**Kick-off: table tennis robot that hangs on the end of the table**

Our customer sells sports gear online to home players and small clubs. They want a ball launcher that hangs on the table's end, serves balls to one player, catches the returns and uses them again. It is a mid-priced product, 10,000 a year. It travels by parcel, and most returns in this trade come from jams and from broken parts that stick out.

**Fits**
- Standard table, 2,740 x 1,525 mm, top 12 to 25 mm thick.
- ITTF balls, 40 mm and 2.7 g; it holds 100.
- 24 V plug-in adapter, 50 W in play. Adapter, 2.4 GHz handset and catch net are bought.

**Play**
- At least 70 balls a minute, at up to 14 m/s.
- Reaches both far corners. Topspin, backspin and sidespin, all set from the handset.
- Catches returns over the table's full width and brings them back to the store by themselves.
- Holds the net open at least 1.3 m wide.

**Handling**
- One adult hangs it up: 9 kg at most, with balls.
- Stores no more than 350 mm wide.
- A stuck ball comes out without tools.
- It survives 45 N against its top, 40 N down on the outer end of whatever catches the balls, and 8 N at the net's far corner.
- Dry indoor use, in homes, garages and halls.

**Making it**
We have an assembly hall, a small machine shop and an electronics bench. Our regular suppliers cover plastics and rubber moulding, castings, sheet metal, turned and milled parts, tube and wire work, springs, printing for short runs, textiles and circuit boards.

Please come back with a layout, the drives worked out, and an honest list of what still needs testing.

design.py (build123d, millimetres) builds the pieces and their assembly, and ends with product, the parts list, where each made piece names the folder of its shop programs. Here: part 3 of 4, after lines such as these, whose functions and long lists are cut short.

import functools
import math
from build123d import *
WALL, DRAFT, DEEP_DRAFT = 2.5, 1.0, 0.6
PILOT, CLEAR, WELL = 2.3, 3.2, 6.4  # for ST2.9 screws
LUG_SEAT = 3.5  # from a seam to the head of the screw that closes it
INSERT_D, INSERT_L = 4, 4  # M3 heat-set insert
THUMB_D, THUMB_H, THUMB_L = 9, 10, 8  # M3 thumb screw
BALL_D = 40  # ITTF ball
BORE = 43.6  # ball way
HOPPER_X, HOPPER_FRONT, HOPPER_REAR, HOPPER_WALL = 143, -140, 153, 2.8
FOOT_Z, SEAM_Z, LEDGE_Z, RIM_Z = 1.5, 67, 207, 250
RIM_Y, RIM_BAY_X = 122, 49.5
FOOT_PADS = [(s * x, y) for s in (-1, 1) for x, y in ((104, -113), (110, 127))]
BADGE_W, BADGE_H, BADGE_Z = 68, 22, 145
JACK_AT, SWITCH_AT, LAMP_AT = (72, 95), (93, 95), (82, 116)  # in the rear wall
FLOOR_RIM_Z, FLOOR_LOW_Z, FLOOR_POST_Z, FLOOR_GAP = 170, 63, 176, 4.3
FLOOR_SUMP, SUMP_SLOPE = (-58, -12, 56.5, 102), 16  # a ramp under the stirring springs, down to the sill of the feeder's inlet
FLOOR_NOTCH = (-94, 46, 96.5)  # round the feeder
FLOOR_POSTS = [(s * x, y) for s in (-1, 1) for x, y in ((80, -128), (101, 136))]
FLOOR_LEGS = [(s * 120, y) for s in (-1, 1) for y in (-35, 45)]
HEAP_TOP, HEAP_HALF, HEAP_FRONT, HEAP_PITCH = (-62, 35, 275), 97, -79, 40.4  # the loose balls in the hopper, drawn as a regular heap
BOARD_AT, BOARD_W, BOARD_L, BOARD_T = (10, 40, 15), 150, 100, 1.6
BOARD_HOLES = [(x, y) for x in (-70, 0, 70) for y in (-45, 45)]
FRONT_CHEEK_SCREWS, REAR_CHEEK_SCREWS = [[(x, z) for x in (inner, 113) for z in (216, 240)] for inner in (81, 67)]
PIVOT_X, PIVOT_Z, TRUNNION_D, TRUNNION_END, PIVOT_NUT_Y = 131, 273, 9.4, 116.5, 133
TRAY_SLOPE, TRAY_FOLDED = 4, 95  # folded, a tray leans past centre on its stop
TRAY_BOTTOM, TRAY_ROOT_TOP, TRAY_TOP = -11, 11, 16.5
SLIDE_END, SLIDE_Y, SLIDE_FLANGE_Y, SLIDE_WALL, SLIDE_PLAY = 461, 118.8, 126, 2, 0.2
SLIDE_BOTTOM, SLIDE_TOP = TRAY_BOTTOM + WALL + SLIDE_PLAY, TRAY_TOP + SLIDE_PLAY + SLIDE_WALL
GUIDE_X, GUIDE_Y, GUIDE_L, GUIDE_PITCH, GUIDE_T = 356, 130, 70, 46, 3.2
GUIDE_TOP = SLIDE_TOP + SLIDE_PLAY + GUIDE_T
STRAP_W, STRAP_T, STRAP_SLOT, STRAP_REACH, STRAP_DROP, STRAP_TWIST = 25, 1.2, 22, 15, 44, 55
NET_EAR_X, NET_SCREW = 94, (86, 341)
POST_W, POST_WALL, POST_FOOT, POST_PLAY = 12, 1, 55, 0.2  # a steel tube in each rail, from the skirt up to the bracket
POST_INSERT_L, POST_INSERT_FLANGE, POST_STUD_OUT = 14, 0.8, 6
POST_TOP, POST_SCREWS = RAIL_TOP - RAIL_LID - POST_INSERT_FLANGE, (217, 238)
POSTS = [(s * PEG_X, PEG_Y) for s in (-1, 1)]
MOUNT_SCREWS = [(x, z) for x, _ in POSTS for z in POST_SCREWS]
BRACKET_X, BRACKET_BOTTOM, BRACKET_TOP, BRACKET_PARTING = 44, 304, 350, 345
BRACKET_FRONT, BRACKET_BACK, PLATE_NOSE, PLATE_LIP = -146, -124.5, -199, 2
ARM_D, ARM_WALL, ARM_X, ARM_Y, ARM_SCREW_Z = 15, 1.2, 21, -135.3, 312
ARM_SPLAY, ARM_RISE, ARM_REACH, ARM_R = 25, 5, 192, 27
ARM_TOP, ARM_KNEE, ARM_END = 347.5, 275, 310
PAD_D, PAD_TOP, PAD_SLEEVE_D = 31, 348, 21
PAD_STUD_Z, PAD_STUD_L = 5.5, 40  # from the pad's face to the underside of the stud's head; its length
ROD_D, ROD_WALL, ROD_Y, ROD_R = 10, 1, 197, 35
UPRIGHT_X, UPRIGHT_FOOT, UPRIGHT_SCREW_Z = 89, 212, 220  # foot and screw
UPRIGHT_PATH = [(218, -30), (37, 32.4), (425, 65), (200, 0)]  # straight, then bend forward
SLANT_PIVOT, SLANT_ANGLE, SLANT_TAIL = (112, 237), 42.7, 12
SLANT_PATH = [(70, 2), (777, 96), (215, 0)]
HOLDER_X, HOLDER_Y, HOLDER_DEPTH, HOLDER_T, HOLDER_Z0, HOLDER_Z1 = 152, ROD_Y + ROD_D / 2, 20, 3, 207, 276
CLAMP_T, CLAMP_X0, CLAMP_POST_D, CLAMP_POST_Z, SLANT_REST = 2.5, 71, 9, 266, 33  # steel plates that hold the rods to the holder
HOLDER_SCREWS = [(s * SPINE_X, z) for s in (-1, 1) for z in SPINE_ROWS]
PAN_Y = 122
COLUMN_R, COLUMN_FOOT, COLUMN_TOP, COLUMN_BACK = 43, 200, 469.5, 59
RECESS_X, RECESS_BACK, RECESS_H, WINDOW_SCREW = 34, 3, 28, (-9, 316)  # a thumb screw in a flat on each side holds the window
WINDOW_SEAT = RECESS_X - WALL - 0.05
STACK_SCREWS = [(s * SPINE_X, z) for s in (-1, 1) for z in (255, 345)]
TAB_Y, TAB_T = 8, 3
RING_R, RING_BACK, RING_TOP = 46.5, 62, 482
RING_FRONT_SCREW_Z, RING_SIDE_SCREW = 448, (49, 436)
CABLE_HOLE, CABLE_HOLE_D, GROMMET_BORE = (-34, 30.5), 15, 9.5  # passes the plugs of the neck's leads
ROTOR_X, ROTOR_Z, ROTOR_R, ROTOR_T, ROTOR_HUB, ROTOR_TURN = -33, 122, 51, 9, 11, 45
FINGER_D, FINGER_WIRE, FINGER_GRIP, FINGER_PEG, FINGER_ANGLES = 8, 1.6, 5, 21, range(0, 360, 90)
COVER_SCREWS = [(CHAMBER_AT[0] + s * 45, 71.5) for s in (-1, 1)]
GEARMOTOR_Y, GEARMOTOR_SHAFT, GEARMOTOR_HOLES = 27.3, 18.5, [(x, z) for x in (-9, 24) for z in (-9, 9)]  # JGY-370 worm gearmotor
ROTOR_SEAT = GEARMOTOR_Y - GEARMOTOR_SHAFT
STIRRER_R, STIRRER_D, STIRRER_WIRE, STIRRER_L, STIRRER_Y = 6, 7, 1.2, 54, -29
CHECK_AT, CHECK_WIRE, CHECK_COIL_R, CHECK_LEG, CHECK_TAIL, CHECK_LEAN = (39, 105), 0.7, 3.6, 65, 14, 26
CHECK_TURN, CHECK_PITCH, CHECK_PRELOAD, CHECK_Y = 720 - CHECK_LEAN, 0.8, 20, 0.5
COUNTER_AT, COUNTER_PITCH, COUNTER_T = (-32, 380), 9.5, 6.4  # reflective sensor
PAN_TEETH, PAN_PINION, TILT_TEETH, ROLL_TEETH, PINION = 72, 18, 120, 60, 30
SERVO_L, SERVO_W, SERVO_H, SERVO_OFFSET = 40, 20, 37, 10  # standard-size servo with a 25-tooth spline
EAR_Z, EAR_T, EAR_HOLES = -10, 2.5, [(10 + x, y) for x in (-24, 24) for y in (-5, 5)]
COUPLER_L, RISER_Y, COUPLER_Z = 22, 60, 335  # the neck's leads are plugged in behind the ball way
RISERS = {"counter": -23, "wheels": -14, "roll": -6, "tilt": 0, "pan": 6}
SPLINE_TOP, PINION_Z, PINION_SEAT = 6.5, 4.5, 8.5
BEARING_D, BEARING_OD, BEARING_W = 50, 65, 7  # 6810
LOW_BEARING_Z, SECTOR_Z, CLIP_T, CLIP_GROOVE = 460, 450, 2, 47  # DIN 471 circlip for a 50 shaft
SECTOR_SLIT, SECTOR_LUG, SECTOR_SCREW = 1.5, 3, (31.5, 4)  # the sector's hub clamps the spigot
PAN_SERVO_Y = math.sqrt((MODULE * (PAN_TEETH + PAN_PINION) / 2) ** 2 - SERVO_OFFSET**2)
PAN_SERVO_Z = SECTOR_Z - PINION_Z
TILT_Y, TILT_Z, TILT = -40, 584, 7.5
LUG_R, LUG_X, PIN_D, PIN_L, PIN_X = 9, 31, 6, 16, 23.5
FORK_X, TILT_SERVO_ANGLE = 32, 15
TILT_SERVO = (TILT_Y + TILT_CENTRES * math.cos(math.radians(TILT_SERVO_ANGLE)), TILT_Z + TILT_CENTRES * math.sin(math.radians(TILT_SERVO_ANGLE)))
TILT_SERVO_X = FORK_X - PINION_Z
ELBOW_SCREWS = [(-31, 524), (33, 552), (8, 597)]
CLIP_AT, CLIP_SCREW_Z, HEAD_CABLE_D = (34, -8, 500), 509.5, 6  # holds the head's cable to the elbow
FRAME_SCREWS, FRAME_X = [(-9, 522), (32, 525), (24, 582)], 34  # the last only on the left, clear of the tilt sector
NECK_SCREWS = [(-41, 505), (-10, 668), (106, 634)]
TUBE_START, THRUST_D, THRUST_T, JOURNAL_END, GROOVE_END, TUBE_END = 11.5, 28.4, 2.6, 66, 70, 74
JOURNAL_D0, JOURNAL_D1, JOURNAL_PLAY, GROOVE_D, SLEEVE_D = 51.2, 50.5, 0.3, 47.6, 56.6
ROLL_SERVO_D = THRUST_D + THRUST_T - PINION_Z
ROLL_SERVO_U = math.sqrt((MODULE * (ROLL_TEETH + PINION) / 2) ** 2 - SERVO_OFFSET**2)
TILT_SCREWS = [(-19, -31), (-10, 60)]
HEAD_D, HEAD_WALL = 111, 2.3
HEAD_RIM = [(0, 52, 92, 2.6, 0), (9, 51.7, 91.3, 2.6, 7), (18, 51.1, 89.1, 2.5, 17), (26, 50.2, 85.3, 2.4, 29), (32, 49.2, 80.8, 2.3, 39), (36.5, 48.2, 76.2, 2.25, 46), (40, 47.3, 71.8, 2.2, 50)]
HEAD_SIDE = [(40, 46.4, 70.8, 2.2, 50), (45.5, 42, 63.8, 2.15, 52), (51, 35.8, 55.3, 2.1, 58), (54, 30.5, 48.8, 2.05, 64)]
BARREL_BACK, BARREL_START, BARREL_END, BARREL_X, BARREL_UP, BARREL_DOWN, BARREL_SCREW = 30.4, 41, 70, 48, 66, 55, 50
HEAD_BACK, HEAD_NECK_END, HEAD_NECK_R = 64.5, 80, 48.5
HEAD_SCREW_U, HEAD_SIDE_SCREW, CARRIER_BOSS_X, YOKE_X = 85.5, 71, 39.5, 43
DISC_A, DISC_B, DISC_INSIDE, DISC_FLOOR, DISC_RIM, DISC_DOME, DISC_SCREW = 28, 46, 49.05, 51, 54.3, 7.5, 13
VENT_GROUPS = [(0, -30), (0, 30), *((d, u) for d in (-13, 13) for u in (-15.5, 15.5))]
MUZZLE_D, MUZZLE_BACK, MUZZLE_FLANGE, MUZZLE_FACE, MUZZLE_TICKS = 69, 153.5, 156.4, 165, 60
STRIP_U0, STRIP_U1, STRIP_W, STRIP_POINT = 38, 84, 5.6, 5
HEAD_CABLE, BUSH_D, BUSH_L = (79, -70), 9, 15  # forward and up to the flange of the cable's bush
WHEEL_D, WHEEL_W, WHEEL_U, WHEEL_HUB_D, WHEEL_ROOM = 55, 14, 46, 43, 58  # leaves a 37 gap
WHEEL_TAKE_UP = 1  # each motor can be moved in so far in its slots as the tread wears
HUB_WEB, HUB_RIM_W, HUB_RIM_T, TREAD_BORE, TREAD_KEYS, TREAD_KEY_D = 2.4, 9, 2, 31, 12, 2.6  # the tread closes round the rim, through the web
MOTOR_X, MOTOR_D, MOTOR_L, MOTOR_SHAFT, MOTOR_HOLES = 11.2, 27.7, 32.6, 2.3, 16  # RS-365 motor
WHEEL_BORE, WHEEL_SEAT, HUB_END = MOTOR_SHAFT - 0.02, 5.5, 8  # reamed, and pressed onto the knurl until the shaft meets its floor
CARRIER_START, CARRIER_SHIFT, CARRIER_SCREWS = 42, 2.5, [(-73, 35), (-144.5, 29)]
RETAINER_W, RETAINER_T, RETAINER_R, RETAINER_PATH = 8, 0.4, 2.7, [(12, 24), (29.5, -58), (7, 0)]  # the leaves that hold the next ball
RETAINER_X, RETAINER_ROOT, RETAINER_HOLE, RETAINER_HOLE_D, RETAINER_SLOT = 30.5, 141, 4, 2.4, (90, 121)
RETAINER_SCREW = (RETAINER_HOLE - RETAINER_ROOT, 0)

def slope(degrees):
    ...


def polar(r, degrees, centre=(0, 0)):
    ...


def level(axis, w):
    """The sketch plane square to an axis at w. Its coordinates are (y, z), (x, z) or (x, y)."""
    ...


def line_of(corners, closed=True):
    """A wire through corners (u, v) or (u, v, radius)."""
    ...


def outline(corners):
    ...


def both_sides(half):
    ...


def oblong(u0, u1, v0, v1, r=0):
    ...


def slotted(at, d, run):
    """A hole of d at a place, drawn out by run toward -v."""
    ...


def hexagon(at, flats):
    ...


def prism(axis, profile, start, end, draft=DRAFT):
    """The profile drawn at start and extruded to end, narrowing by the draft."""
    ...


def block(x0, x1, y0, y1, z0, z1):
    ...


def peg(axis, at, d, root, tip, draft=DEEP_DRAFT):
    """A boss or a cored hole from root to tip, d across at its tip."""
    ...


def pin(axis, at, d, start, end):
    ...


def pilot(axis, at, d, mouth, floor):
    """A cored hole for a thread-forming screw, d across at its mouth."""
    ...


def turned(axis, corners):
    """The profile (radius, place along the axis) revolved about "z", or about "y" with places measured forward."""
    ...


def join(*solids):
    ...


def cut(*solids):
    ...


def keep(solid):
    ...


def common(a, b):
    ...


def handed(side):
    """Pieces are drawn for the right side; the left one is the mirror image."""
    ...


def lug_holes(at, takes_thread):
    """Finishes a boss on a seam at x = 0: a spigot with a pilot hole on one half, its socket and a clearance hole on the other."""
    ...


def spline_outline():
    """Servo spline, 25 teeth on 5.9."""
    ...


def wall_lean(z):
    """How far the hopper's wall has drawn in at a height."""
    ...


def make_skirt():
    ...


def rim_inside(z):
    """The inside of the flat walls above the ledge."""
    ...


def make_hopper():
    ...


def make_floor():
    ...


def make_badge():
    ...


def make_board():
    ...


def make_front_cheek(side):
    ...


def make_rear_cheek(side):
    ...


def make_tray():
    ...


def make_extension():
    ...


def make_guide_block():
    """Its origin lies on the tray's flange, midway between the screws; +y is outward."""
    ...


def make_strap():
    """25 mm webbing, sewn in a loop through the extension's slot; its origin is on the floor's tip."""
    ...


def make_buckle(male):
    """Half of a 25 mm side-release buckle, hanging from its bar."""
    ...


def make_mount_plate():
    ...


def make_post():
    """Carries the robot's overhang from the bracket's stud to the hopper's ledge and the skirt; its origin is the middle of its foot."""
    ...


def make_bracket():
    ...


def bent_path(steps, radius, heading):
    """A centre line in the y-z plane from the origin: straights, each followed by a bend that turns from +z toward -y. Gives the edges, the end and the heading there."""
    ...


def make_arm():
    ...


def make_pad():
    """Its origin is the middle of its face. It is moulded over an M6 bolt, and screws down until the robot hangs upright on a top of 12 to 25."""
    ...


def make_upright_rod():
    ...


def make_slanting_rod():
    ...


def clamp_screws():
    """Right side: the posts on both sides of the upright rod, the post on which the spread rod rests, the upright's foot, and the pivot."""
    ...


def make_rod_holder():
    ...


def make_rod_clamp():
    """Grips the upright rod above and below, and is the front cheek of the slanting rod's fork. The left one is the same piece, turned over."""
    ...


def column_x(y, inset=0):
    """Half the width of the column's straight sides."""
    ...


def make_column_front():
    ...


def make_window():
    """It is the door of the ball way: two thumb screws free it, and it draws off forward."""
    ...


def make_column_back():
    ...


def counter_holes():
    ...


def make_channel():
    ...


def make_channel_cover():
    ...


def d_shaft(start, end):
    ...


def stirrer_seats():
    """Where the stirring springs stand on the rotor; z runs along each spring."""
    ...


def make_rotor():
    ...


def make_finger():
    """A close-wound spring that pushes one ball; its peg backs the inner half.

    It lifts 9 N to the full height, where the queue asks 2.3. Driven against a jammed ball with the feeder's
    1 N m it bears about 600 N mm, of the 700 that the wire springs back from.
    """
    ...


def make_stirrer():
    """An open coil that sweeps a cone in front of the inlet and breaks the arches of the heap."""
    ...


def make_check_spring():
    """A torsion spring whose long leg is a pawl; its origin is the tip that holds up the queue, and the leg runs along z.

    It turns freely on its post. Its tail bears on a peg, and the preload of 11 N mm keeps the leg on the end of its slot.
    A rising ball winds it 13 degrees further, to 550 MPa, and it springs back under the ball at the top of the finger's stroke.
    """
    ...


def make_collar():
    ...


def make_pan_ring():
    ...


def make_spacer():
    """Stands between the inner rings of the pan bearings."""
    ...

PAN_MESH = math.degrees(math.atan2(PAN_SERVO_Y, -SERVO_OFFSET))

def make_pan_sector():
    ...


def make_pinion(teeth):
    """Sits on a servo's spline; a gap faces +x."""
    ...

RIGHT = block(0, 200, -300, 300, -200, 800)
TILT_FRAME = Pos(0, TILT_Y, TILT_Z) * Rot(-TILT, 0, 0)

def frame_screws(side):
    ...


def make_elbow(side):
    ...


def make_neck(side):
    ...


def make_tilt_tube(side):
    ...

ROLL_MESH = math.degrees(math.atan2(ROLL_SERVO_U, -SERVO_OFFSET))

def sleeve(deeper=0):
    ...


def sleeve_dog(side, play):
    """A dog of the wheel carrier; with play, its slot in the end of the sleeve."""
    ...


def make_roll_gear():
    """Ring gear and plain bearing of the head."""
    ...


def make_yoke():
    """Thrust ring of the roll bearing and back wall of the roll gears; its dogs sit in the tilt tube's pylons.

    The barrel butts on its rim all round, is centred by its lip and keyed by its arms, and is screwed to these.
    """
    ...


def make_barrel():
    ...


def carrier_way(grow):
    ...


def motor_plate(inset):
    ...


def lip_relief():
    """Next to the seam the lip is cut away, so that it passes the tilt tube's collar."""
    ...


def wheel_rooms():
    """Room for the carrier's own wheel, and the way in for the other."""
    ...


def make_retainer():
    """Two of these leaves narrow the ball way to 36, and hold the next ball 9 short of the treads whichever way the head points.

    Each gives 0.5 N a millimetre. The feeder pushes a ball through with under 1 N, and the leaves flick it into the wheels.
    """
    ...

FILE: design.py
def make_carrier():
    """Half of the front ball tube with the plate of one motor; the second half is the same piece, turned over."""
    outer, tube, motor = SLEEVE_D / 2 + WALL, BORE / 2 + WALL, (-HEAD_D, WHEEL_U)
    lugs = [(y, s * z) for y, z in CARRIER_SCREWS for s in (-1, 1)]
    with BuildPart() as carrier:
        join(turned("y", [(0, CARRIER_START), (outer, CARRIER_START + 0.4), (outer, JOURNAL_END + 1), (outer - 2.5, JOURNAL_END + 4), (outer - 2.5, TUBE_END + 1), (tube, TUBE_END + 5), (tube, MUZZLE_BACK - 0.3), (BORE / 2 + 1, MUZZLE_BACK - 0.1), (0, MUZZLE_BACK - 0.1)]))
        keep(RIGHT)
        join(prism("x", motor_plate(0), MOTOR_X - WALL, MOTOR_X + 6) - prism("x", motor_plate(2), MOTOR_X + 7, MOTOR_X))
        join(prism("x", oblong(-HEAD_D - 24, -HEAD_D + 24, 12, tube + 0.2), 0, MOTOR_X - WALL, 0))
        join(*[prism("x", oblong(y - 5, y + 5, z - math.copysign(8, z), z + math.copysign(4.5, z), 2), 0, WALL + 1, 0) for y, z in lugs])
        join(*[peg("x", at, 7, 0, 9) for at in lugs if at[1] > 0], peg("x", (-HEAD_SIDE_SCREW, 0), 6.6, 26.5, CARRIER_BOSS_X))
        cut(carrier_way(0))
        cut(sleeve(0.15))
        join(sleeve_dog(1, 0))
        cut(lip_relief(), *wheel_rooms())
        # slots for the motor's boss and screws: at their outer ends new treads have their gap
        cut(*[prism("x", slotted((motor[0] + s * MOTOR_HOLES / 2, motor[1]), d, WHEEL_TAKE_UP), 0, 20, 0) for s, d in ((-1, 2.7), (0, 10.1), (1, 2.7))])
        cut(pilot("x", (-HEAD_SIDE_SCREW, 0), PILOT, CARRIER_BOSS_X, CARRIER_BOSS_X - 10))
        # the motor slides in with its wheel on; a seat and a slot for the ball retainer
        cut(block(0, 20, -HEAD_D - 5.05, -HEAD_D + 5.05, WHEEL_U, WHEEL_U + 30), block(MOTOR_X, 20, -HEAD_D - 14.2, -HEAD_D + 14.2, WHEEL_U + 8, WHEEL_U + 30))
        join(peg("x", RETAINER_SCREW, 6, tube - 1, RETAINER_X))
        cut(pilot("x", RETAINER_SCREW, 1.8, RETAINER_X, RETAINER_X - 7), prism("x", oblong(-RETAINER_SLOT[1], -RETAINER_SLOT[0], -RETAINER_W / 2 - 0.4, RETAINER_W / 2 + 0.4, 1), tube + 2, BORE / 2 - 2))
        for at in lugs:
            lug_holes(at, at[1] > 0)
    return carrier.part


def tread_keys():
    """Holes in the hub's web, under its rim."""
    r = WHEEL_HUB_D / 2 - HUB_RIM_T - TREAD_KEY_D / 2 - 0.3
    return [pin("z", polar(r, k * 360 / TREAD_KEYS), TREAD_KEY_D, -HUB_WEB / 2, HUB_WEB / 2) for k in range(TREAD_KEYS)]


def hub_rim():
    """The section of the rim and of the web that the tread covers."""
    r, half = WHEEL_HUB_D / 2, HUB_RIM_W / 2
    upper = [(TREAD_BORE / 2, HUB_WEB / 2), (r - HUB_RIM_T - 0.1, HUB_WEB / 2), (r - HUB_RIM_T, half, 0.5), (r - 0.1, half, 0.5)]
    return [*upper, (r, 0), *[(c[0], -c[1], *c[2:]) for c in reversed(upper)]]


def make_wheel_hub(bore=WHEEL_BORE):
    """+z points away from the motor. The shaft is pushed out again through the hole in the bore's floor."""
    web, end = HUB_WEB / 2, HUB_END
    mouth = WHEEL_BORE / 2 + 0.4
    boss = [(mouth, -WHEEL_SEAT), (bore / 2, 1.5 * (mouth - bore / 2) - WHEEL_SEAT), (bore / 2, WHEEL_SEAT), (0.8, WHEEL_SEAT), (0.8, end), (3.3, end), (3.5, web, 0.8)]
    with BuildPart() as hub:
        with BuildSketch(Plane.XZ):
            add(outline([*boss, *hub_rim()[1:-1], (3.5, -web, 0.8), (3.4, -WHEEL_SEAT)]))
        revolve(axis=Axis.Z)
        # the motor's screws go in through the two large holes
        cut(*tread_keys(), *[pin("z", (s * MOTOR_HOLES / 2, 0), 6, -web, web) for s in (-1, 1)])
    return hub.part


def make_tread():
    """It is closed round the hub's rim, so that it stays on at full speed even where it hasn't bonded."""
    r, half, bore = WHEEL_D / 2, WHEEL_W / 2, TREAD_BORE / 2
    with BuildPart() as tread:
        with BuildSketch(Plane.XZ):
            add(outline([(bore, HUB_WEB / 2), (bore + 0.6, half, 1), (r - 0.1, half, 1), (r, 0), (r - 0.1, -half, 1), (bore + 0.6, -half, 1), *reversed(hub_rim()[1:])]))
        revolve(axis=Axis.Z)
        join(*tread_keys())
    return tread.part

def oval(a, b, fullness):
    """The head's outline from the side."""
    power = lambda v: math.copysign(abs(v) ** (2 / fullness), v)
    spots = [Vector(-HEAD_D + a * power(math.cos(t)), b * power(math.sin(t))) for t in [(k + 0.5) * math.pi / 14 for k in range(28)]]
    return Wire([Edge.make_spline(spots, periodic=True, parameters=list(range(len(spots) + 1)))])


def head_section(row, inset):
    x, a, b, fullness, lean = row
    step = inset * math.cos(math.radians(lean))
    x = x - inset * math.sin(math.radians(lean)) if x or not inset else -1
    return oval(a - max(step, 0.85 * inset), b - step, fullness).moved(level("x", x).location)


@functools.cache
def head_body(inset):
    """The head with its raised side and the round neck on which it rolls."""
    rows = [HEAD_RIM[:-1] + HEAD_SIDE[:1], HEAD_SIDE[:-1]] if inset else [HEAD_RIM, HEAD_SIDE]
    rim, side = [Solid.make_loft([head_section(row, inset) for row in part]) for part in rows]
    body = rim + side
    neck = pin("y", (0, 0), 2 * (HEAD_NECK_R - inset), -BARREL_START, -HEAD_NECK_END)
    return body + common(neck, RIGHT.moved(Pos(-1 if inset else 0, 0, 0)))


def disc_oval(grow):
    return Face(Wire([Edge.make_ellipse(DISC_A + grow, DISC_B + grow)])).moved(Pos(-HEAD_D, 0))


def head_wells(side, grow=0):
    d = WELL - 0.4 + 2 * grow
    seams = [peg("x", (-HEAD_D, s * HEAD_SCREW_U), d, 60, (LUG_SEAT if side < 0 else 8) - grow) for s in (-1, 1)]
    return seams + [peg("x", (-HEAD_SIDE_SCREW, 0), d, 60, CARRIER_BOSS_X + WALL - grow)]


def head_cable_frame():
    forward, up = HEAD_CABLE
    return Plane((0, -forward, up), x_dir=(1, 0, 0), z_dir=(0, 0, -1)).location


def head_openings():
    """For the muzzle ring and its flange, the cable, and the seam strips."""
    muzzle = [pin("y", (0, 0), MUZZLE_D + 0.3, -MUZZLE_BACK + 3, -180), pin("y", (0, 0), MUZZLE_D + 4.4, -MUZZLE_BACK + 3, -MUZZLE_FLANGE - 0.1)]
    strips = [block(-1, 1, -180, -HEAD_D - 15, s * (STRIP_U0 - 0.1), s * (STRIP_U1 + 0.1)) for s in (-1, 1)]
    return [*muzzle, pin("z", (0, 0), BUSH_D - 0.4, -1, BUSH_L + 8).moved(head_cable_frame()), *strips]


def behind_head():
    return prism("z", outline([(-5, -HEAD_BACK), (70, -HEAD_BACK - 75 * slope(DEEP_DRAFT)), (70, 0), (-5, 0)]), -100, 100, 0)


def make_head_shell(side):
    seams = [(-HEAD_D, s * HEAD_SCREW_U) for s in (-1, 1)]
    with BuildPart() as shell:
        join(head_body(0))
        cut(head_body(HEAD_WALL))
        # a rim round the opening at the back
        rim = pin("y", (0, 0), 2 * HEAD_NECK_R + 10, 2 - HEAD_BACK, -HEAD_BACK - 1.7) - pin("y", (0, 0), 2 * (HEAD_NECK_R - HEAD_WALL) - 0.6, 0, -HEAD_D)
        join(common(common(rim, RIGHT), head_body(1)))
        cut(behind_head())
        # bosses
        join(*[common(peg("x", at, 9.6, 60, 0), head_body(1)) for at in seams], common(peg("x", (-HEAD_SIDE_SCREW, 0), 9.4, 60, CARRIER_BOSS_X), head_body(1)))
        # the two shells squeeze the cable's bush between these saddles
        join(common(prism("x", oblong(-HEAD_CABLE[0] - 6.5, -HEAD_CABLE[0] + 9, HEAD_CABLE[1] - 2.4, HEAD_CABLE[1] + 0.3), 32, 0, DEEP_DRAFT), head_body(1)))
        cut(*head_openings(), *head_wells(side))
        # seat of the vent disc, with a bar for its screws
        cut(prism("x", disc_oval(0), DISC_FLOOR, 60, 0), prism("x", disc_oval(-3.5), 45, DISC_FLOOR, 0) - block(40, 60, -200, 0, -4, 4))
        cut(*[pin("x", (-HEAD_D + s * DISC_SCREW, 0), 2.5, 45, 60) for s in (-1, 1)], pin("x", (-HEAD_SIDE_SCREW, 0), CLEAR, 30, 50))
        for at in seams:
            lug_holes(at, side > 0)
        handed(side)
    return shell.part


def disc_dome(inset):
    """A patch of a torus, so that the oval's rim lies level."""
    across, along = [(half**2 + DISC_DOME**2) / (2 * DISC_DOME) for half in (DISC_A, DISC_B)]
    apex = DISC_RIM + DISC_DOME
    centre, r = apex - across, across - inset
    rim = [(centre + r * math.cos(math.radians(a)), -HEAD_D + r * math.sin(math.radians(a))) for a in range(-45, 46, 15)]
    section = Face(Wire([Edge.make_spline(rim), *line_of([rim[-1], (0, rim[-1][1]), (0, rim[0][1]), rim[0]], closed=False).edges()]))
    axis = Axis((apex - along, 0, 0), (0, 1, 0))
    return Solid.revolve(section.rotate(axis, -30), 60, axis)


def disc_rim(inset):
    ends = [disc_oval(-inset - rise * slope(DRAFT)).outer_wire().moved(level("x", DISC_FLOOR + rise).location) for rise in (0, 15)]
    return Solid.make_loft(ends, ruled=True)


def make_vent_disc():
    screws = [(-HEAD_D + s * DISC_SCREW, 0) for s in (-1, 1)]
    with BuildPart() as disc:
        join(common(disc_rim(0.15), disc_dome(0)))
        cut(common(disc_rim(2), disc_dome(1.8)))
        join(*[common(peg("x", at, 4.8, 70, DISC_FLOOR), disc_dome(0.9)) for at in screws])
        cut(*[pilot("x", at, 1.7, DISC_FLOOR, DISC_FLOOR + 6) for at in screws])
        with BuildSketch(level("x", DISC_RIM - 2)):
            with Locations(*[(-HEAD_D + d, u) for d, u in VENT_GROUPS]):
                SlotOverall(19, 2, rotation=90)
                with GridLocations(9.4, 0, 2, 1):
                    SlotOverall(9, 2, rotation=90)
        extrude(amount=15, mode=Mode.SUBTRACT)
    return disc.part


def make_muzzle_ring():
    r, bore, face = MUZZLE_D / 2, BORE / 2 + 0.3, MUZZLE_FACE
    profile = [(bore + 0.5, MUZZLE_BACK), (bore, MUZZLE_BACK + 1.5), (bore + 0.3, face - 2.5, 1), (r - 3, face), (r - 0.2, face - 1, 1), (r, MUZZLE_FLANGE), (r + 2, MUZZLE_FLANGE), (r + 2, MUZZLE_BACK), (r - 2, MUZZLE_BACK), (r - 2.3, face - 3), (bore + 4.1, face - 4.6), (bore + 3.8, MUZZLE_BACK - 3), (bore + 2.5, MUZZLE_BACK - 3), (bore + 2.3, MUZZLE_BACK)]
    tick = prism("x", outline([(-face + 2.2, bore + 3.5), (-face + 0.7, r - 3.6), (-face - 1, r - 3.6), (-face - 1, bore + 3.5)]), -0.55, 0.55, 0)
    with BuildPart() as ring:
        join(turned("y", profile))
        cut(*[tick.rotate(Axis.Y, k * 360 / MUZZLE_TICKS) for k in range(MUZZLE_TICKS)])
    return ring.part


def make_seam_strip():
    """An H-section that grips the edges of both head shells."""
    _, a, b, fullness, _ = HEAD_RIM[0]
    band = lambda outer, inner, half: prism("x", Face(oval(a + outer, b + outer, fullness)), -half, half, 0) - prism("x", Face(oval(a + inner, b + inner, fullness)), -half, half, 0)
    with BuildPart() as strip:
        join(band(1.3, 0.22, STRIP_W / 2), band(-HEAD_WALL - 0.25, -HEAD_WALL - 1.5, STRIP_W / 2), band(0.5, -HEAD_WALL - 1, 0.9))
        keep(block(-5, 5, -180, -HEAD_D - 15.5, STRIP_U0, STRIP_U1))
        # both ends run out to a point
        keep(prism("y", outline(both_sides([(1.1, STRIP_U0), (STRIP_W / 2 + 0.2, STRIP_U0 + STRIP_POINT), (STRIP_W / 2 + 0.2, STRIP_U1 - STRIP_POINT), (1.1, STRIP_U1)])), -180, -HEAD_D, 0))
    return strip.part


# ---------------------------------------------------------------- bought parts


def make_screw(d, length, head=None, height=None):
    """Pan head with a cross recess; without head sizes it is a thread-forming screw."""
    tip = [(0.1 * d, -length), (d / 2, 0.8 * d - length)] if head is None else [(0.38 * d, -length), (d / 2, 0.12 * d - length)]
    head, height = head or round(1.9 * d, 1), height or round(0.83 * d, 1)
    with BuildPart() as screw:
        with BuildSketch(Plane.XZ):
            add(outline([(0, -length), *tip, (d / 2, 0), (head / 2, 0), (head / 2, height, 0.55 * height), (0, height)]))
        revolve(axis=Axis.Z)
        with BuildSketch(Plane.XY.offset(height)):
            Rectangle(d, d / 4)
            Rectangle(d / 4, d)
        extrude(amount=-height / 2, mode=Mode.SUBTRACT)
    return screw.part


def make_countersunk(d, length):
    """ISO 7050 tapping screw; its origin is the top of its head."""
    head = 1.93 * d
    with BuildPart() as screw:
        join(turned("z", [(0, -length), (0.1 * d, -length), (d / 2, 0.8 * d - length), (d / 2, (d - head) / 2 - 0.1), (head / 2, -0.1), (head / 2, 0), (0, 0)]))
        cut(block(-d / 2, d / 2, -d / 8, d / 8, -1.4, 0), block(-d / 8, d / 8, -d / 2, d / 2, -1.4, 0))
    return screw.part


def make_thumb_screw():  # its knurl is not drawn
    with BuildPart() as screw:
        join(turned("z", [(0, -THUMB_L), (1.15, -THUMB_L), (1.5, 0.35 - THUMB_L), (1.5, 0), (3.2, 0), (3.2, 2.5), (THUMB_D / 2, 3), (THUMB_D / 2, THUMB_H, 1), (0, THUMB_H)]))
    return screw.part


def make_bolt(length):
    """ISO 4017 M6."""
    with BuildPart() as bolt:
        join(prism("z", hexagon((0, 0), 10), 0, 4, 0), turned("z", [(0, 0), (3, 0), (3, 0.6 - length), (2.4, -length), (0, -length)]))
    return bolt.part


def make_stud(length):
    with BuildPart() as stud:
        join(pin("z", (0, 0), 6, 0, -length))
    return stud.part


def make_insert():
    with BuildPart() as insert:
        join(pin("z", (0, 0), INSERT_D, 0, -INSERT_L))
        cut(pin("z", (0, 0), 3, 0, -INSERT_L))
    return insert.part


def make_lock_nut(d, flats, body, height):
    with BuildPart() as nut:
        join(prism("z", hexagon((0, 0), flats), 0, body, 0), pin("z", (0, 0), flats - 0.5, body, height))
        cut(pin("z", (0, 0), d, 0, height))
    return nut.part


def make_dome_nut():
    with BuildPart() as nut:
        join(prism("z", hexagon((0, 0), 10), 0, 4.8, 0), turned("z", [(0, 4.8), (4.75, 4.8), (4.75, 12, 4.5), (0, 12)]))
        cut(pin("z", (0, 0), 6, 0, 7.2))
    return nut.part


def make_ring(bore, outside, height):
    with BuildPart() as ring:
        with BuildSketch():
            Circle(outside / 2)
            Circle(bore / 2, mode=Mode.SUBTRACT)
        extrude(amount=height)
    return ring.part


def make_foot_pad():
    with BuildPart() as foot:
        join(peg("z", (0, 0), 13.5, 0, -FOOT_Z, 40))
    return foot.part


def make_dowel():  # the grooves that swell its pressed half to 6.25 are not drawn
    with BuildPart() as dowel:
        Cylinder(PIN_D / 2, PIN_L, align=(Align.CENTER, Align.CENTER, Align.MIN))
        chamfer(dowel.edges().filter_by(GeomType.CIRCLE), 0.6)
    return dowel.part


def make_circlip():
    with BuildPart() as clip:
        with BuildSketch():
            with Locations((0, -0.8)):
                Circle(27.6)
            with Locations((-5, 26), (5, 26)):
                Circle(3.4)
            Circle(CLIP_GROOVE / 2, mode=Mode.SUBTRACT)
            with Locations((0, 26)):
                Rectangle(3, 12, mode=Mode.SUBTRACT)
            with Locations((-5, 26.4), (5, 26.4)):
                Circle(1.25, mode=Mode.SUBTRACT)
        extrude(amount=CLIP_T)
    return clip.part


def make_tube_insert():  # its knurl is drawn at the depth to which it bites
    with BuildPart() as insert:
        join(pin("z", (0, 0), ARM_D - 2 * ARM_WALL + 0.08, 0, -14), pin("z", (0, 0), ARM_D - 0.5, 0, 0.8))
        cut(pin("z", (0, 0), 6, 1, -14))
    return insert.part


def make_post_insert():  # its barbs are drawn at the depth to which they bite
    half, flange = POST_W / 2 - POST_WALL + 0.04, POST_W / 2 - 0.2
    with BuildPart() as insert:
        join(prism("z", oblong(-half, half, -half, half, 1), 0, -POST_INSERT_L, 0), prism("z", oblong(-flange, flange, -flange, flange, 1.3), 0, POST_INSERT_FLANGE, 0))
        cut(pin("z", (0, 0), 6, 1, -POST_INSERT_L))
    return insert.part


def make_rod_cap():
    with BuildPart() as cap:
        join(turned("z", [(0, 0), (0.485 * ROD_D, 0), (0.485 * ROD_D, -14), (ROD_D / 2 + 1.2, -14), (ROD_D / 2 + 1.2, 3, 3), (0, 3)]))
    return cap.part


def make_servo_case():
    x0, x1 = -SERVO_OFFSET, SERVO_L - SERVO_OFFSET
    with BuildPart() as case:
        join(prism("z", oblong(x0, x1, -SERVO_W / 2, SERVO_W / 2, 1.5), -SERVO_H, 0, 0), prism("z", oblong(x0 - 7.5, x1 + 7.5, -9, 9, 2), EAR_Z, EAR_Z + EAR_T, 0), pin("z", (0, 0), 13, 0, 1.5))
        cut(pin("z", (0, 0), 6.1, -5, 2), *[pin("z", at, 3.4, EAR_Z, EAR_Z + EAR_T) for at in EAR_HOLES])
    return case.part


def make_servo_output():
    with BuildPart() as output:
        join(pin("z", (0, 0), 6, -4.9, 1.8), prism("z", spline_outline(), 1.8, SPLINE_TOP, 0))
        cut(pin("z", (0, 0), 3, SPLINE_TOP - 6, SPLINE_TOP))
    return output.part


def make_gearmotor_case():
    """Its origin is where the shaft leaves the gearbox, toward -y."""
    with BuildPart() as case:
        join(prism("y", oblong(-15, 31, -16, 16, 3), 0, 21.5, 0), pin("x", (11, 3.5), 24.4, 31, 60), block(60, 62.5, 7, 15, 1.5, 5.5))
        cut(pin("y", (0, 0), 6.1, 0, 12), *[pin("y", at, 3, 0, 6) for at in GEARMOTOR_HOLES])
    return case.part


def make_gearmotor_shaft():
    with BuildPart() as shaft:
        join(pin("y", (0, 0), 6, 11.9, -4), d_shaft(-4, -GEARMOTOR_SHAFT))
        cut(pin("y", (0, 0), 3, -GEARMOTOR_SHAFT, 6 - GEARMOTOR_SHAFT))
    return shaft.part


def make_motor_can():
    with BuildPart() as can:
        join(pin("z", (0, 0), MOTOR_D, 0, -MOTOR_L), pin("z", (0, 0), 10, 2.4, -MOTOR_L - 2.6))
        fillet(can.edges().filter_by(GeomType.CIRCLE).filter_by(lambda e: e.radius > 10), 1.5)
        join(*[block(s * 10 - 0.25, s * 10 + 0.25, -1.4, 1.4, -MOTOR_L, -MOTOR_L - 2.6) for s in (-1, 1)])
        cut(pin("z", (0, 0), MOTOR_SHAFT + 0.06, 3, -MOTOR_L + 2), *[pin("z", (s * MOTOR_HOLES / 2, 0), 2.5, 0, -4) for s in (-1, 1)])
    return can.part


def make_motor_shaft():  # its knurl is not drawn
    with BuildPart() as shaft:
        join(pin("z", (0, 0), MOTOR_SHAFT, MOTOR_X + WHEEL_SEAT, -MOTOR_L + 2.1))
    return shaft.part


def make_counter():
    """Its origin lies between the two holes; emitter and receiver look into the ball way."""
    with BuildPart() as sensor:
        join(block(-2.8, 7, -COUNTER_T / 2, COUNTER_T / 2, -10, 10), *[block(-5.5, -2.8, -1.5, 1.5, z - 0.3, z + 0.3) for z in (-8, -5.5, -3)])
        join(*[pin("x", (0, z), 3, 7, 9) for z in (-2.5, 2.5)])
        cut(*[pin("y", (0, s * COUNTER_PITCH / 2), 2.4, -5, 5) for s in (-1, 1)])
    return sensor.part


def make_cable_bush():
    """Its origin lies under the flange."""
    r = HEAD_CABLE_D / 2
    with BuildPart() as bush:
        join(turned("z", [(r, -2), (BUSH_D / 2 + 1, -2), (BUSH_D / 2 + 1, 0), (BUSH_D / 2, 0), (BUSH_D / 2, BUSH_L, 1), (r, BUSH_L)]))
    return bush.part


def make_grommet():
    """Its origin is on top of the wall that it sits in. It is slit, and goes round the leads after their plugs have passed the hole."""
    r, bore = CABLE_HOLE_D / 2, GROMMET_BORE / 2
    with BuildPart() as grommet:
        join(turned("z", [(bore, 1.5, 1.2), (r + 1.4, 1.5, 0.6), (r + 1.4, 0), (r, 0), (r, -WALL), (r + 1.4, -WALL), (r + 1.4, -WALL - 1.5, 0.6), (bore, -WALL - 1.5, 1.2)]))
    return grommet.part


def make_cable_clip():
    """A P-clip; its origin is the middle of the loop."""
    r, rise = HEAD_CABLE_D / 2 + 1, CLIP_SCREW_Z - CLIP_AT[2]
    with BuildPart() as clip:
        join(pin("y", (0, 0), 2 * r, -4.5, 4.5), prism("x", oblong(-4.4, 4.4, 0, rise + 4.4, 2), -r, 2 - r, 0))
        cut(pin("y", (0, 0), HEAD_CABLE_D, -5, 5), pin("x", (0, rise), CLEAR, -r, 0))
    return clip.part


def make_coupler(width, depth):  # plug and socket are drawn as one, with a way for the cores
    with BuildPart() as coupler:
        join(prism("z", oblong(-depth / 2, depth / 2, -width / 2, width / 2, 0.8), -COUPLER_L / 2, COUPLER_L / 2, 0))
        cut(pin("z", (0, 0), 3, -COUPLER_L / 2, COUPLER_L / 2))
    return coupler.part


def make_lamp():
    with BuildPart() as lamp:
        join(turned("z", [(0, 0), (2.9, 0), (2.9, 1), (2.5, 1), (2.5, 8.6, 2.4), (0, 8.6)]), *[block(x - 0.25, x + 0.25, -0.25, 0.25, -4, 0) for x in (-1.25, 1.25)])
    return lamp.part


def make_jack():
    with BuildPart() as jack:
        join(pin("z", (0, 0), 10, 0, 2), pin("z", (0, 0), 8, 0, -8), pin("z", (0, 0), 6.5, -8, -13))
        cut(pin("z", (0, 0), 5.6, 2, -7))
        join(pin("z", (0, 0), 2, 0, -7))
    return jack.part


def make_jack_nut():
    with BuildPart() as nut:
        join(prism("z", hexagon((0, 0), 13), 0, 4, 0))
        cut(pin("z", (0, 0), 8, 0, 4))
    return nut.part


def make_switch():
    with BuildPart() as switch:
        join(block(-10.5, 10.5, -7.5, 7.5, 0, 2), block(-9.5, 9.5, -6.35, 6.35, -11, 0), *[block(x - 0.4, x + 0.4, -2.4, 2.4, -17, -11) for x in (-3.5, 3.5)])
        join(prism("y", outline([(-8.3, 2), (8.3, 2), (8.3, 5), (0, 3.2), (-8.3, 3)]), -5, 5, 0))
    return switch.part


def make_ball():
    with BuildPart() as ball:
        Sphere(BALL_D / 2)
    return ball.part


# ---------------------------------------------------------------- assembly


def facing(at, way, across=None):
    """A place whose z points along way; a screw's head is on that side."""
    return Plane(at, x_dir=across, z_dir=way).location


def on_x(spots, x, way):
    return [facing((x, y, z), (way, 0, 0)) for y, z in spots]


def on_y(spots, y, way):
    return [facing((x, y(z) if callable(y) else y, z), (0, way, 0)) for x, z in spots]


def on_z(spots, z, way):
    return [facing((x, y, z), (0, 0, way)) for x, y in spots]


def mirrored(spots):
    return [(s * u, v) for s in (-1, 1) for u, v in spots]


def copies(name, first, last):
    return [f"{name}-{k}" for k in range(first, last + 1)]


def spot(frame, *xyz):
    return [round(v, 3) for v in (frame * Pos(*xyz)).position]


def heading(frame, *xyz):
    return [round(v, 6) for v in (frame * Pos(*xyz)).position - frame.position]


def ball_layer(k):
    """A layer of the close-packed balls in the hopper; 0 is the two that lie on top."""
    (x0, y0, z0), (left, right, front, _) = HEAP_TOP, FLOOR_SUMP
    z, row = z0 - k * HEAP_PITCH * math.sqrt(2 / 3), HEAP_PITCH * math.sqrt(3) / 2
    places = [(i, j) for j in range(-4, 3) for i in range(-2, 5)] if k else [(0, 0), (3, 1)]
    sites = [(x0 + HEAP_PITCH * (i + (j + k) % 2 / 2), y0 + row * (j + k % 2 / 3)) for i, j in places]
    out = lambda x, y: math.hypot(max((x - right) / (HOPPER_X - right), (left - x) / (HOPPER_X + left), 0), max((front - y) / (front - HOPPER_FRONT), 0))
    low = FLOOR_LOW_Z + (FLOOR_NOTCH[2] - front) * slope(SUMP_SLOPE)
    above_floor = lambda x, y: z - 0.7 * BALL_D > low + (FLOOR_RIM_Z - low) * min(out(x, y), 1)
    stirred = lambda x, y: math.hypot(x - ROTOR_X, z - ROTOR_Z) < ROTOR_R + 2 and y > PAN_Y + STIRRER_Y - STIRRER_L - BALL_D / 2
    by_column = lambda x, y: math.hypot(x, y - PAN_Y) < COLUMN_R + HEAP_PITCH / 2 or z < COLUMN_FOOT and y > FLOOR_NOTCH[2] - BALL_D and x < FLOOR_NOTCH[1] + BALL_D / 2
    return [(x, y, z) for x, y in sites if max(abs(x), y) < HEAP_HALF and y > HEAP_FRONT and above_floor(x, y) and not by_column(x, y) and not stirred(x, y)]


HEAP = [ball_layer(k) for k in range(4, -1, -1)]
WORLD = Location()
COLUMN = Pos(0, PAN_Y, 0)
HEAD = COLUMN * TILT_FRAME
HEAD_HALVES = [HEAD, HEAD * Rot(0, 180, 0)]
ROTOR = COLUMN * Pos(ROTOR_X, 0, ROTOR_Z)
GEARMOTOR = ROTOR * Pos(0, GEARMOTOR_Y, 0)
FEED = Rot(0, ROTOR_TURN, 0)  # so turned, both stirring springs pass through the inlet as the cover goes on
FINGERS = [ROTOR * FEED * Rot(0, angle, 0) * Pos(0, 0, ROTOR_HUB) for angle in FINGER_ANGLES]
STIRRERS = [ROTOR * FEED * seat for seat in stirrer_seats()]
SERVOS = [COLUMN * Pos(-SERVO_OFFSET, PAN_SERVO_Y, PAN_SERVO_Z), COLUMN * facing((TILT_SERVO_X, *TILT_SERVO), (1, 0, 0), (0, 1, 0)), HEAD * facing((-SERVO_OFFSET, -ROLL_SERVO_D, ROLL_SERVO_U), (0, -1, 0), (1, 0, 0))]
PINIONS = [servo * Rot(0, 0, 180 + mesh) for servo, mesh in zip(SERVOS, (PAN_MESH, TILT_SERVO_ANGLE, ROLL_MESH))]
MOTORS = [half * facing((MOTOR_X, -HEAD_D, WHEEL_U), (-1, 0, 0), (0, 1, 0)) for half in HEAD_HALVES]
WHEELS = [motor * Pos(0, 0, MOTOR_X) for motor in MOTORS]
TRAYS = [Rot(0, 0, turn) * Pos(PIVOT_X, 0, PIVOT_Z) * Rot(0, -TRAY_SLOPE, 0) for turn in (180, 0)]
GUIDES = [tray * Pos(GUIDE_X, s * GUIDE_Y, TRAY_TOP) * Rot(0, 0, 90 - 90 * s) for tray in TRAYS for s in (-1, 1)]
STRAPS = [tray * Pos(SLIDE_END, 0, SLIDE_BOTTOM + SLIDE_WALL) for tray in TRAYS]
BUCKLES = [strap * Pos(STRAP_REACH, 0, -STRAP_DROP) * Rot(0, 0, STRAP_TWIST) for strap in STRAPS]
ARMS = [Pos(s * ARM_X, ARM_Y, ARM_TOP) * Rot(0, 0, s * ARM_SPLAY) for s in (-1, 1)]
PADS = [arm * Pos(0, -ARM_REACH, PAD_TOP - ARM_TOP) for arm in ARMS]
UPRIGHTS = [Pos(s * UPRIGHT_X, ROD_Y, UPRIGHT_FOOT) for s in (-1, 1)]
SLANTS = [Pos(s * SLANT_PIVOT[0], ROD_Y, SLANT_PIVOT[1]) * Rot(0, s * (90 - SLANT_ANGLE), 0) * Pos(0, 0, -SLANT_TAIL) for s in (-1, 1)]
ROD_TIPS = [rod * facing(*bent_path(path, ROD_R, 0)[1:]) for rods, path in ((UPRIGHTS, UPRIGHT_PATH), (SLANTS, SLANT_PATH)) for rod in rods]
ROD_BOLTS, ROD_PIVOTS = mirrored(clamp_screws()[:-1]), mirrored([SLANT_PIVOT])
CLAMPS = [facing((0, ROD_Y - ROD_D / 2 - CLAMP_T, 0), (0, 1, 0), (-1, 0, 0)), facing((0, ROD_Y - ROD_D / 2, 0), (0, -1, 0), (1, 0, 0))]
PIVOTS = mirrored([(PIVOT_X, PIVOT_Z)])
JACK, SWITCH, LAMP = [facing((x, HOPPER_REAR - wall_lean(z), z), (0, 1, slope(DEEP_DRAFT)), (0, -slope(DEEP_DRAFT), 1)) for x, z in (JACK_AT, SWITCH_AT, LAMP_AT)]
CHECK = COLUMN * Pos(CHECK_AT[0], CHECK_Y, CHECK_AT[1]) * Rot(0, 180 - CHECK_LEAN, 0) * Rot(0, 0, -90) * Pos(0, CHECK_COIL_R, -CHECK_LEG)
COUNTER = COLUMN * Pos(COUNTER_AT[0], 0, COUNTER_AT[1])
COUPLERS = {name: COLUMN * Pos(RISERS[name], RISER_Y, COUPLER_Z) for name in ("pan", "tilt", "roll", "wheels")}
GROMMET = COLUMN * Pos(*CABLE_HOLE, RING_TOP)
CLIP, BUSH = COLUMN * Pos(CLIP_AT), HEAD * head_cable_frame()
BEARINGS = [COLUMN * Pos(0, 0, z) for z in (RING_TOP - BEARING_W, LOW_BEARING_Z)]

if __name__ == "__main__":
    st22, st22_long, st29, st29_long = make_screw(2.2, 6.5), make_screw(2.2, 13), make_screw(2.9, 9.5), make_screw(2.9, 25)
    st35_short, st35, st35_long, st35_through = make_screw(3.5, 9.5), make_screw(3.5, 13), make_screw(3.5, 19), make_screw(3.5, 22)
    st42_short, st42, thumb_screw, brass_insert = make_screw(4.2, 9.5), make_countersunk(4.2, 16), make_thumb_screw(), make_insert()
    m25, m3, m4, m5 = make_screw(2.5, 5, 5, 2.1), make_screw(3, 6, 5.6, 2.4), make_screw(4, 35, 8, 3.1), make_screw(5, 25, 9.5, 3.7)
    washer3, washer5, wave_washer = make_ring(3.2, 7, 0.5), make_ring(5.3, 10, 1), make_ring(4.3, 9, 0.5)
    nut5, clamp, post, post_insert, post_stud = make_lock_nut(5, 8, 4.7, 6.2), make_rod_clamp(), make_post(), make_post_insert(), make_stud(25)
    foot, tray, extension, guide, strap = make_foot_pad(), make_tray(), make_extension(), make_guide_block(), make_strap()
    arm, insert, pad, stud, dome_nut = make_arm(), make_tube_insert(), make_pad(), make_bolt(PAD_STUD_L), make_dome_nut()
    upright, slanting, cap, stirrer, dowel = make_upright_rod(), make_slanting_rod(), make_rod_cap(), make_stirrer(), make_dowel()
    servo_case, servo_output, pinion = make_servo_case(), make_servo_output(), make_pinion(PINION)
    inner_ring, outer_ring = make_ring(BEARING_D, 54.6, BEARING_W), make_ring(54.8, BEARING_OD, BEARING_W)
    carrier, can, shaft, hub, tread = make_carrier(), make_motor_can(), make_motor_shaft(), make_wheel_hub(), make_tread()
    disc, strip, ball, coupler, finger, retainer = make_vent_disc(), make_seam_strip(), make_ball(), make_coupler(10, 4.4), make_finger(), make_retainer()
    side_x = column_x(RING_SIDE_SCREW[0]) + 0.05

    assembly = Compound(children=[
        WORLD * make_hopper(),  # Hopper-1
        WORLD * make_skirt(),  # Skirt-1
        *[place * foot for place in on_z(FOOT_PADS, FOOT_Z, 1)],  # Foot pad
        WORLD * make_floor(),  # Hopper floor-1
        *[place * st35 for place in on_z(FLOOR_POSTS, FLOOR_POST_Z - WALL, -1)],  # Floor screw
        *[place * st35 for place in on_z(FLOOR_LEGS, SEAM_Z - WALL, -1)],  # Skirt screw
        facing((0, HOPPER_FRONT + wall_lean(BADGE_Z), BADGE_Z), (0, -1, slope(DEEP_DRAFT)), (1, 0, 0)) * make_badge(),  # Badge-1
        Pos(BOARD_AT) * make_board(),  # Control board-1
        *[Pos(BOARD_AT) * place * st29 for place in on_z(BOARD_HOLES, BOARD_T, 1)],  # Board screw
        JACK * make_jack(),  # Supply jack-1
        JACK * Pos(0, 0, -HOPPER_WALL - 4) * make_jack_nut(),  # Jack nut-1
        SWITCH * make_switch(),  # Power switch-1
        LAMP * Pos(0, 0, -HOPPER_WALL - 1) * make_lamp(),  # Status lamp-1
        WORLD * make_front_cheek(-1),  # Left front cheek-1
        WORLD * make_front_cheek(1),  # Right front cheek-1
        WORLD * make_rear_cheek(-1),  # Left rear cheek-1
        WORLD * make_rear_cheek(1),  # Right rear cheek-1
        *[place * st35 for place in on_y(mirrored(FRONT_CHEEK_SCREWS), lambda z: 0.03 - rim_inside(z), 1) + on_y(mirrored(REAR_CHEEK_SCREWS), lambda z: rim_inside(z) - 0.03, -1)],  # Cheek screw
        *[place * tray for place in TRAYS],  # Tray

        *[place * washer5 for s in (-1, 1) for place in on_y(PIVOTS, s * TRUNNION_END, -s)],  # Pivot washer
        *[place * m5 for s in (-1, 1) for place in on_y(PIVOTS, s * (TRUNNION_END - 1), -s)],  # Pivot screw
        *[facing((x, s * PIVOT_NUT_Y, z), (0, s, 0), (1, 0, 0)) * nut5 for s in (-1, 1) for x, z in PIVOTS],  # Pivot nut
        *[place * extension for place in TRAYS],  # Tray extension
        *[place * guide for place in GUIDES],  # Guide block
        *[place * Pos(s * GUIDE_PITCH / 2, 0, GUIDE_TOP - TRAY_TOP) * st42 for place in GUIDES for s in (-1, 1)],  # Guide screw
        *[place * strap for place in STRAPS],  # Strap
        BUCKLES[0] * make_buckle(True),  # Buckle tongue-1
        BUCKLES[1] * make_buckle(False),  # Buckle socket-1
        WORLD * make_mount_plate(),  # Mount plate-1
        *[Pos(*at, POST_FOOT) * post for at in POSTS],  # Mount post
        *[Pos(*at, POST_TOP) * post_insert for at in POSTS],  # Post insert
        *[Pos(*at, BRACKET_TOP + POST_STUD_OUT) * post_stud for at in POSTS],  # Bracket stud
        *[place * st35_through for place in on_y(MOUNT_SCREWS, lambda z: 0.03 - rim_inside(z), 1)],  # Mount screw
        *[place * st42_short for place in on_y(mirrored([NET_SCREW]), -RIM_Y - WALL, -1)],  # Net screw
        WORLD * make_bracket(),  # Table bracket-1
        *[Pos(x, y, BRACKET_TOP) * dome_nut for x, y in POSTS],  # Dome nut
        *[place * arm for place in ARMS],  # Support arm
        *[place * st35_short for place in on_y(mirrored([(ARM_X, ARM_SCREW_Z)]), lambda z: BRACKET_FRONT + (BRACKET_PARTING - z) * slope(DEEP_DRAFT) - 0.03, -1)],  # Arm screw
        *[place * Pos(0, 0, ARM_END - PAD_TOP) * insert for place in PADS],  # Tube insert
        *[place * Pos(0, 0, -PAD_STUD_Z) * stud for place in PADS],  # Pad stud
        *[place * pad for place in PADS],  # Arm pad
        WORLD * make_rod_holder(),  # Rod holder-1
        *[place * st35_long for place in on_y(HOLDER_SCREWS, HOLDER_Y + HOLDER_T, 1)],  # Holder screw
        *[place * upright for place in UPRIGHTS],  # Upright rod
        *[place * slanting for place in SLANTS],  # Slanting rod
        *[place * cap for place in ROD_TIPS],  # Rod cap
        *[place * clamp for place in CLAMPS],  # Rod clamp
        *[place * m4 for place in on_y(ROD_BOLTS, HOLDER_Y + HOLDER_DEPTH, 1) + on_y(ROD_PIVOTS, HOLDER_Y + HOLDER_DEPTH + 0.5, 1)],  # Rod screw
        *[place * wave_washer for place in on_y(ROD_PIVOTS, HOLDER_Y + HOLDER_DEPTH, 1)],  # Wave washer
        COLUMN * make_column_front(),  # Column front-1
        COLUMN * make_window(),  # Window-1
        *[COLUMN * on_x([WINDOW_SCREW], s * WINDOW_SEAT, s)[0] * brass_insert for s in (-1, 1)],  # Window insert
        *[COLUMN * on_x([WINDOW_SCREW], s * (RECESS_X + 0.04), s)[0] * thumb_screw for s in (-1, 1)],  # Window screw
        COLUMN * make_column_back(),  # Column back-1
        *[COLUMN * place * st29_long for place in on_y(STACK_SCREWS, TAB_Y + TAB_T + WALL, 1)],  # Column screw
        COLUMN * make_channel(),  # Ball channel-1
        COLUMN * make_channel_cover(),  # Channel cover-1
        *[COLUMN * place * st29 for place in on_y([*COVER_SCREWS, CHECK_AT], -WALL, -1)],  # Channel screw
        CHECK * make_check_spring(),  # Check spring-1
        COUNTER * make_counter(),  # Ball counter-1
        *[COLUMN * place * st22_long for place in on_y(counter_holes(), -COUNTER_T / 2, -1)],  # Counter screw
        GEARMOTOR * make_gearmotor_case(),  # Feed gearmotor-1
        GEARMOTOR * FEED * make_gearmotor_shaft(),  # Feed shaft-1
        *[GEARMOTOR * place * m3 for place in on_y(GEARMOTOR_HOLES, -WALL, -1)],  # Gearmotor screw
        ROTOR * FEED * make_rotor(),  # Feed rotor-1
        *[place * finger for place in FINGERS],  # Feed finger
        ROTOR * on_y([(0, 0)], ROTOR_SEAT - WALL, -1)[0] * m3,  # Rotor screw-1
        *[place * stirrer for place in STIRRERS],  # Stirring spring
        COLUMN * make_collar(),  # Collar-1
        COLUMN * make_pan_ring(),  # Pan ring-1
        COLUMN * on_y([(0, RING_FRONT_SCREW_Z)], 1 - COLUMN_R, -1)[0] * st29,  # Ring screw-1
        *[COLUMN * on_x([RING_SIDE_SCREW], s * side_x, s)[0] * washer3 for s in (-1, 1)],  # Side washer
        *[COLUMN * on_x([RING_SIDE_SCREW], s * (side_x - WALL - 0.15), s)[0] * brass_insert for s in (-1, 1)],  # Side insert
        *[COLUMN * on_x([RING_SIDE_SCREW], s * (side_x + 0.5), s)[0] * thumb_screw for s in (-1, 1)],  # Side screw
        GROMMET * make_grommet(),  # Grommet-1
        *[place * outer_ring for place in BEARINGS],  # Bearing outer ring
        *[place * inner_ring for place in BEARINGS],  # Bearing inner ring
        BEARINGS[1] * Pos(0, 0, BEARING_W) * make_spacer(),  # Bearing spacer-1
        COLUMN * Pos(0, 0, SECTOR_Z) * make_pan_sector(),  # Pan sector-1
        COLUMN * Pos(0, 0, SECTOR_Z) * on_y([SECTOR_SCREW], -SECTOR_SLIT / 2 - SECTOR_LUG, -1)[0] * st29,  # Sector screw-1
        COLUMN * Pos(0, 0, SECTOR_Z - CLIP_T) * Rot(0, 0, 180) * make_circlip(),  # Circlip-1
        *[place * servo_case for place in SERVOS],  # Servo
        *[place * servo_output for place in PINIONS],  # Servo output
        *[place * st29 for place in [SERVOS[0] * p for p in on_z(EAR_HOLES, EAR_Z, -1)] + [SERVOS[1] * p for p in on_z(EAR_HOLES, EAR_Z + EAR_T, 1)]],  # Servo screw
        *[COUPLERS[name] * coupler for name in ("pan", "tilt", "roll")],  # Servo coupler
        COUPLERS["wheels"] * make_coupler(12, 7.4),  # Head coupler-1
        PINIONS[0] * make_pinion(PAN_PINION),  # Pan pinion-1
        *[place * pinion for place in PINIONS[1:]],  # Pinion
        *[place * Pos(0, 0, PINION_SEAT) * m3 for place in PINIONS],  # Pinion screw
        COLUMN * make_elbow(-1),  # Left elbow-1
        COLUMN * make_elbow(1),  # Right elbow-1
        *[COLUMN * place * st29 for place in on_x(ELBOW_SCREWS, -LUG_SEAT, -1)],  # Elbow screw
        *[COLUMN * on_x([(TILT_Y, TILT_Z)], s * PIN_X, s)[0] * dowel for s in (-1, 1)],  # Tilt pin
        CLIP * make_cable_clip(),  # Cable clip-1
        CLIP * on_x([(0, CLIP_SCREW_Z - CLIP_AT[2])], 1 - HEAD_CABLE_D / 2, 1)[0] * st29,  # Clip screw-1
        COLUMN * make_neck(-1),  # Left neck shell-1
        COLUMN * make_neck(1),  # Right neck shell-1
        *[COLUMN * place * st29 for place in on_x(NECK_SCREWS, -LUG_SEAT, -1) + [p for s in (-1, 1) for p in on_x(frame_screws(s), s * (FRAME_X + WALL), s)]],  # Neck screw
        HEAD * make_tilt_tube(-1),  # Left tilt tube-1
        HEAD * make_tilt_tube(1),  # Right tilt tube-1
        *[HEAD * place * st29 for place in on_x(TILT_SCREWS, -LUG_SEAT, -1)],  # Tilt screw
        HEAD * make_yoke(),  # Yoke-1
        HEAD * make_barrel(),  # Barrel-1
        *[HEAD * on_x([(-BARREL_SCREW, 0)], s * (YOKE_X + 2.2), s)[0] * st29 for s in (-1, 1)],  # Barrel screw
        HEAD * make_roll_gear(),  # Roll gear-1
        *[place * carrier for place in HEAD_HALVES],  # Wheel carrier
        *[half * place * st29 for half in HEAD_HALVES for place in on_x([(y, -z) for y, z in CARRIER_SCREWS], LUG_SEAT, 1)],  # Carrier screw
        *[half * facing((RETAINER_X + RETAINER_T / 2, -RETAINER_ROOT, 0), (0, 1, 0), (0, 0, 1)) * retainer for half in HEAD_HALVES],  # Ball retainer
        *[half * on_x([RETAINER_SCREW], RETAINER_X + RETAINER_T, 1)[0] * st22 for half in HEAD_HALVES],  # Retainer screw
        *[place * can for place in MOTORS],  # Wheel motor
        *[place * shaft for place in MOTORS],  # Motor shaft
        *[place * Pos(s * MOTOR_HOLES / 2, 0, WALL) * m25 for place in MOTORS for s in (-1, 1)],  # Motor screw
        *[place * hub for place in WHEELS],  # Wheel hub
        *[place * tread for place in WHEELS],  # Wheel tread
        HEAD * make_head_shell(-1),  # Left head shell-1
        HEAD * make_head_shell(1),  # Right head shell-1
        *[HEAD * place * st29 for place in on_x([(-HEAD_D, s * HEAD_SCREW_U) for s in (-1, 1)], -LUG_SEAT, -1) + [p for s in (-1, 1) for p in on_x([(-HEAD_SIDE_SCREW, 0)], s * (CARRIER_BOSS_X + WALL), s)]],  # Head screw
        *[place * disc for place in HEAD_HALVES],  # Vent disc
        *[half * place * st22 for half in HEAD_HALVES for place in on_x([(-HEAD_D + s * DISC_SCREW, 0) for s in (-1, 1)], DISC_INSIDE, -1)],  # Disc screw
        BUSH * make_cable_bush(),  # Cable bush-1
        HEAD * make_muzzle_ring(),  # Muzzle ring-1
        *[place * strip for place in HEAD_HALVES],  # Seam strip
        *[Pos(at) * ball for layer in HEAP for at in layer],  # Ball
    ])

    WHITE, BLACK, GREY = "#e9eae3 plastic", "#19191b plastic", "#4b4e52 plastic"
    made = lambda folder, material, finish: {"folder": folder, "material": material, "finish": finish}
    tapping = lambda size, finish="zinc steel": {"bought": f"TAPPING {size}", "finish": finish}
    tapped = lambda d, pitch, start, end: {"male": False, "d": d, "pitch": pitch, "from": list(start), "to": list(end)}
    SERVO = "digital servo 6 V 2 A, 2 N m stall, 360 deg travel, 40 x 20 case, 25T spline"
    GEARED = "geared DC motor JGY-370 24 V 0.15 A, 23 rpm, 0.8 N m, D-shaft tapped M3"
    MOTOR = "DC motor RS-365 24 V 0.6 A, 8 W at 9000 rpm, knurled shaft"
    BEARING = "ball bearing 6810-2Z 50 x 65 x 7"
    UP, DOWN, FRONT, BACK, LEFTWARD, RIGHTWARD, FORWARD = [0, 0, 1], [0, 0, -1], [0, -1, 0], [0, 1, 0], [-1, 0, 0], [1, 0, 0], heading(HEAD, 0, -1, 0)
    HANDS, PLACES = [(1, "left", -1), (2, "right", 1)], [(1, "upper"), (2, "lower")]
    AIMING = [(1, "pan", "Pan pinion-1"), (2, "tilt", "Pinion-1"), (3, "roll", "Pinion-2")]
    BUCKLE = ["Buckle tongue-1", "Buckle socket-1"]
    CABLE_LOOP = [("neck", 48, 482), ("neck", 17, 444), ("neck", -32, 424), ("tilt tube", -53, 446), ("head", -35, 481)]

    def pair(name):
        return [f"Left {name}-1", f"Right {name}-1"]

    def hinge(name, on, moves, frame, axis, **more):
        return {"name": name, "type": "hinge", "on": on, "moves": moves, "at": spot(frame, 0, 0, 0), "axis": heading(frame, *axis), **more}
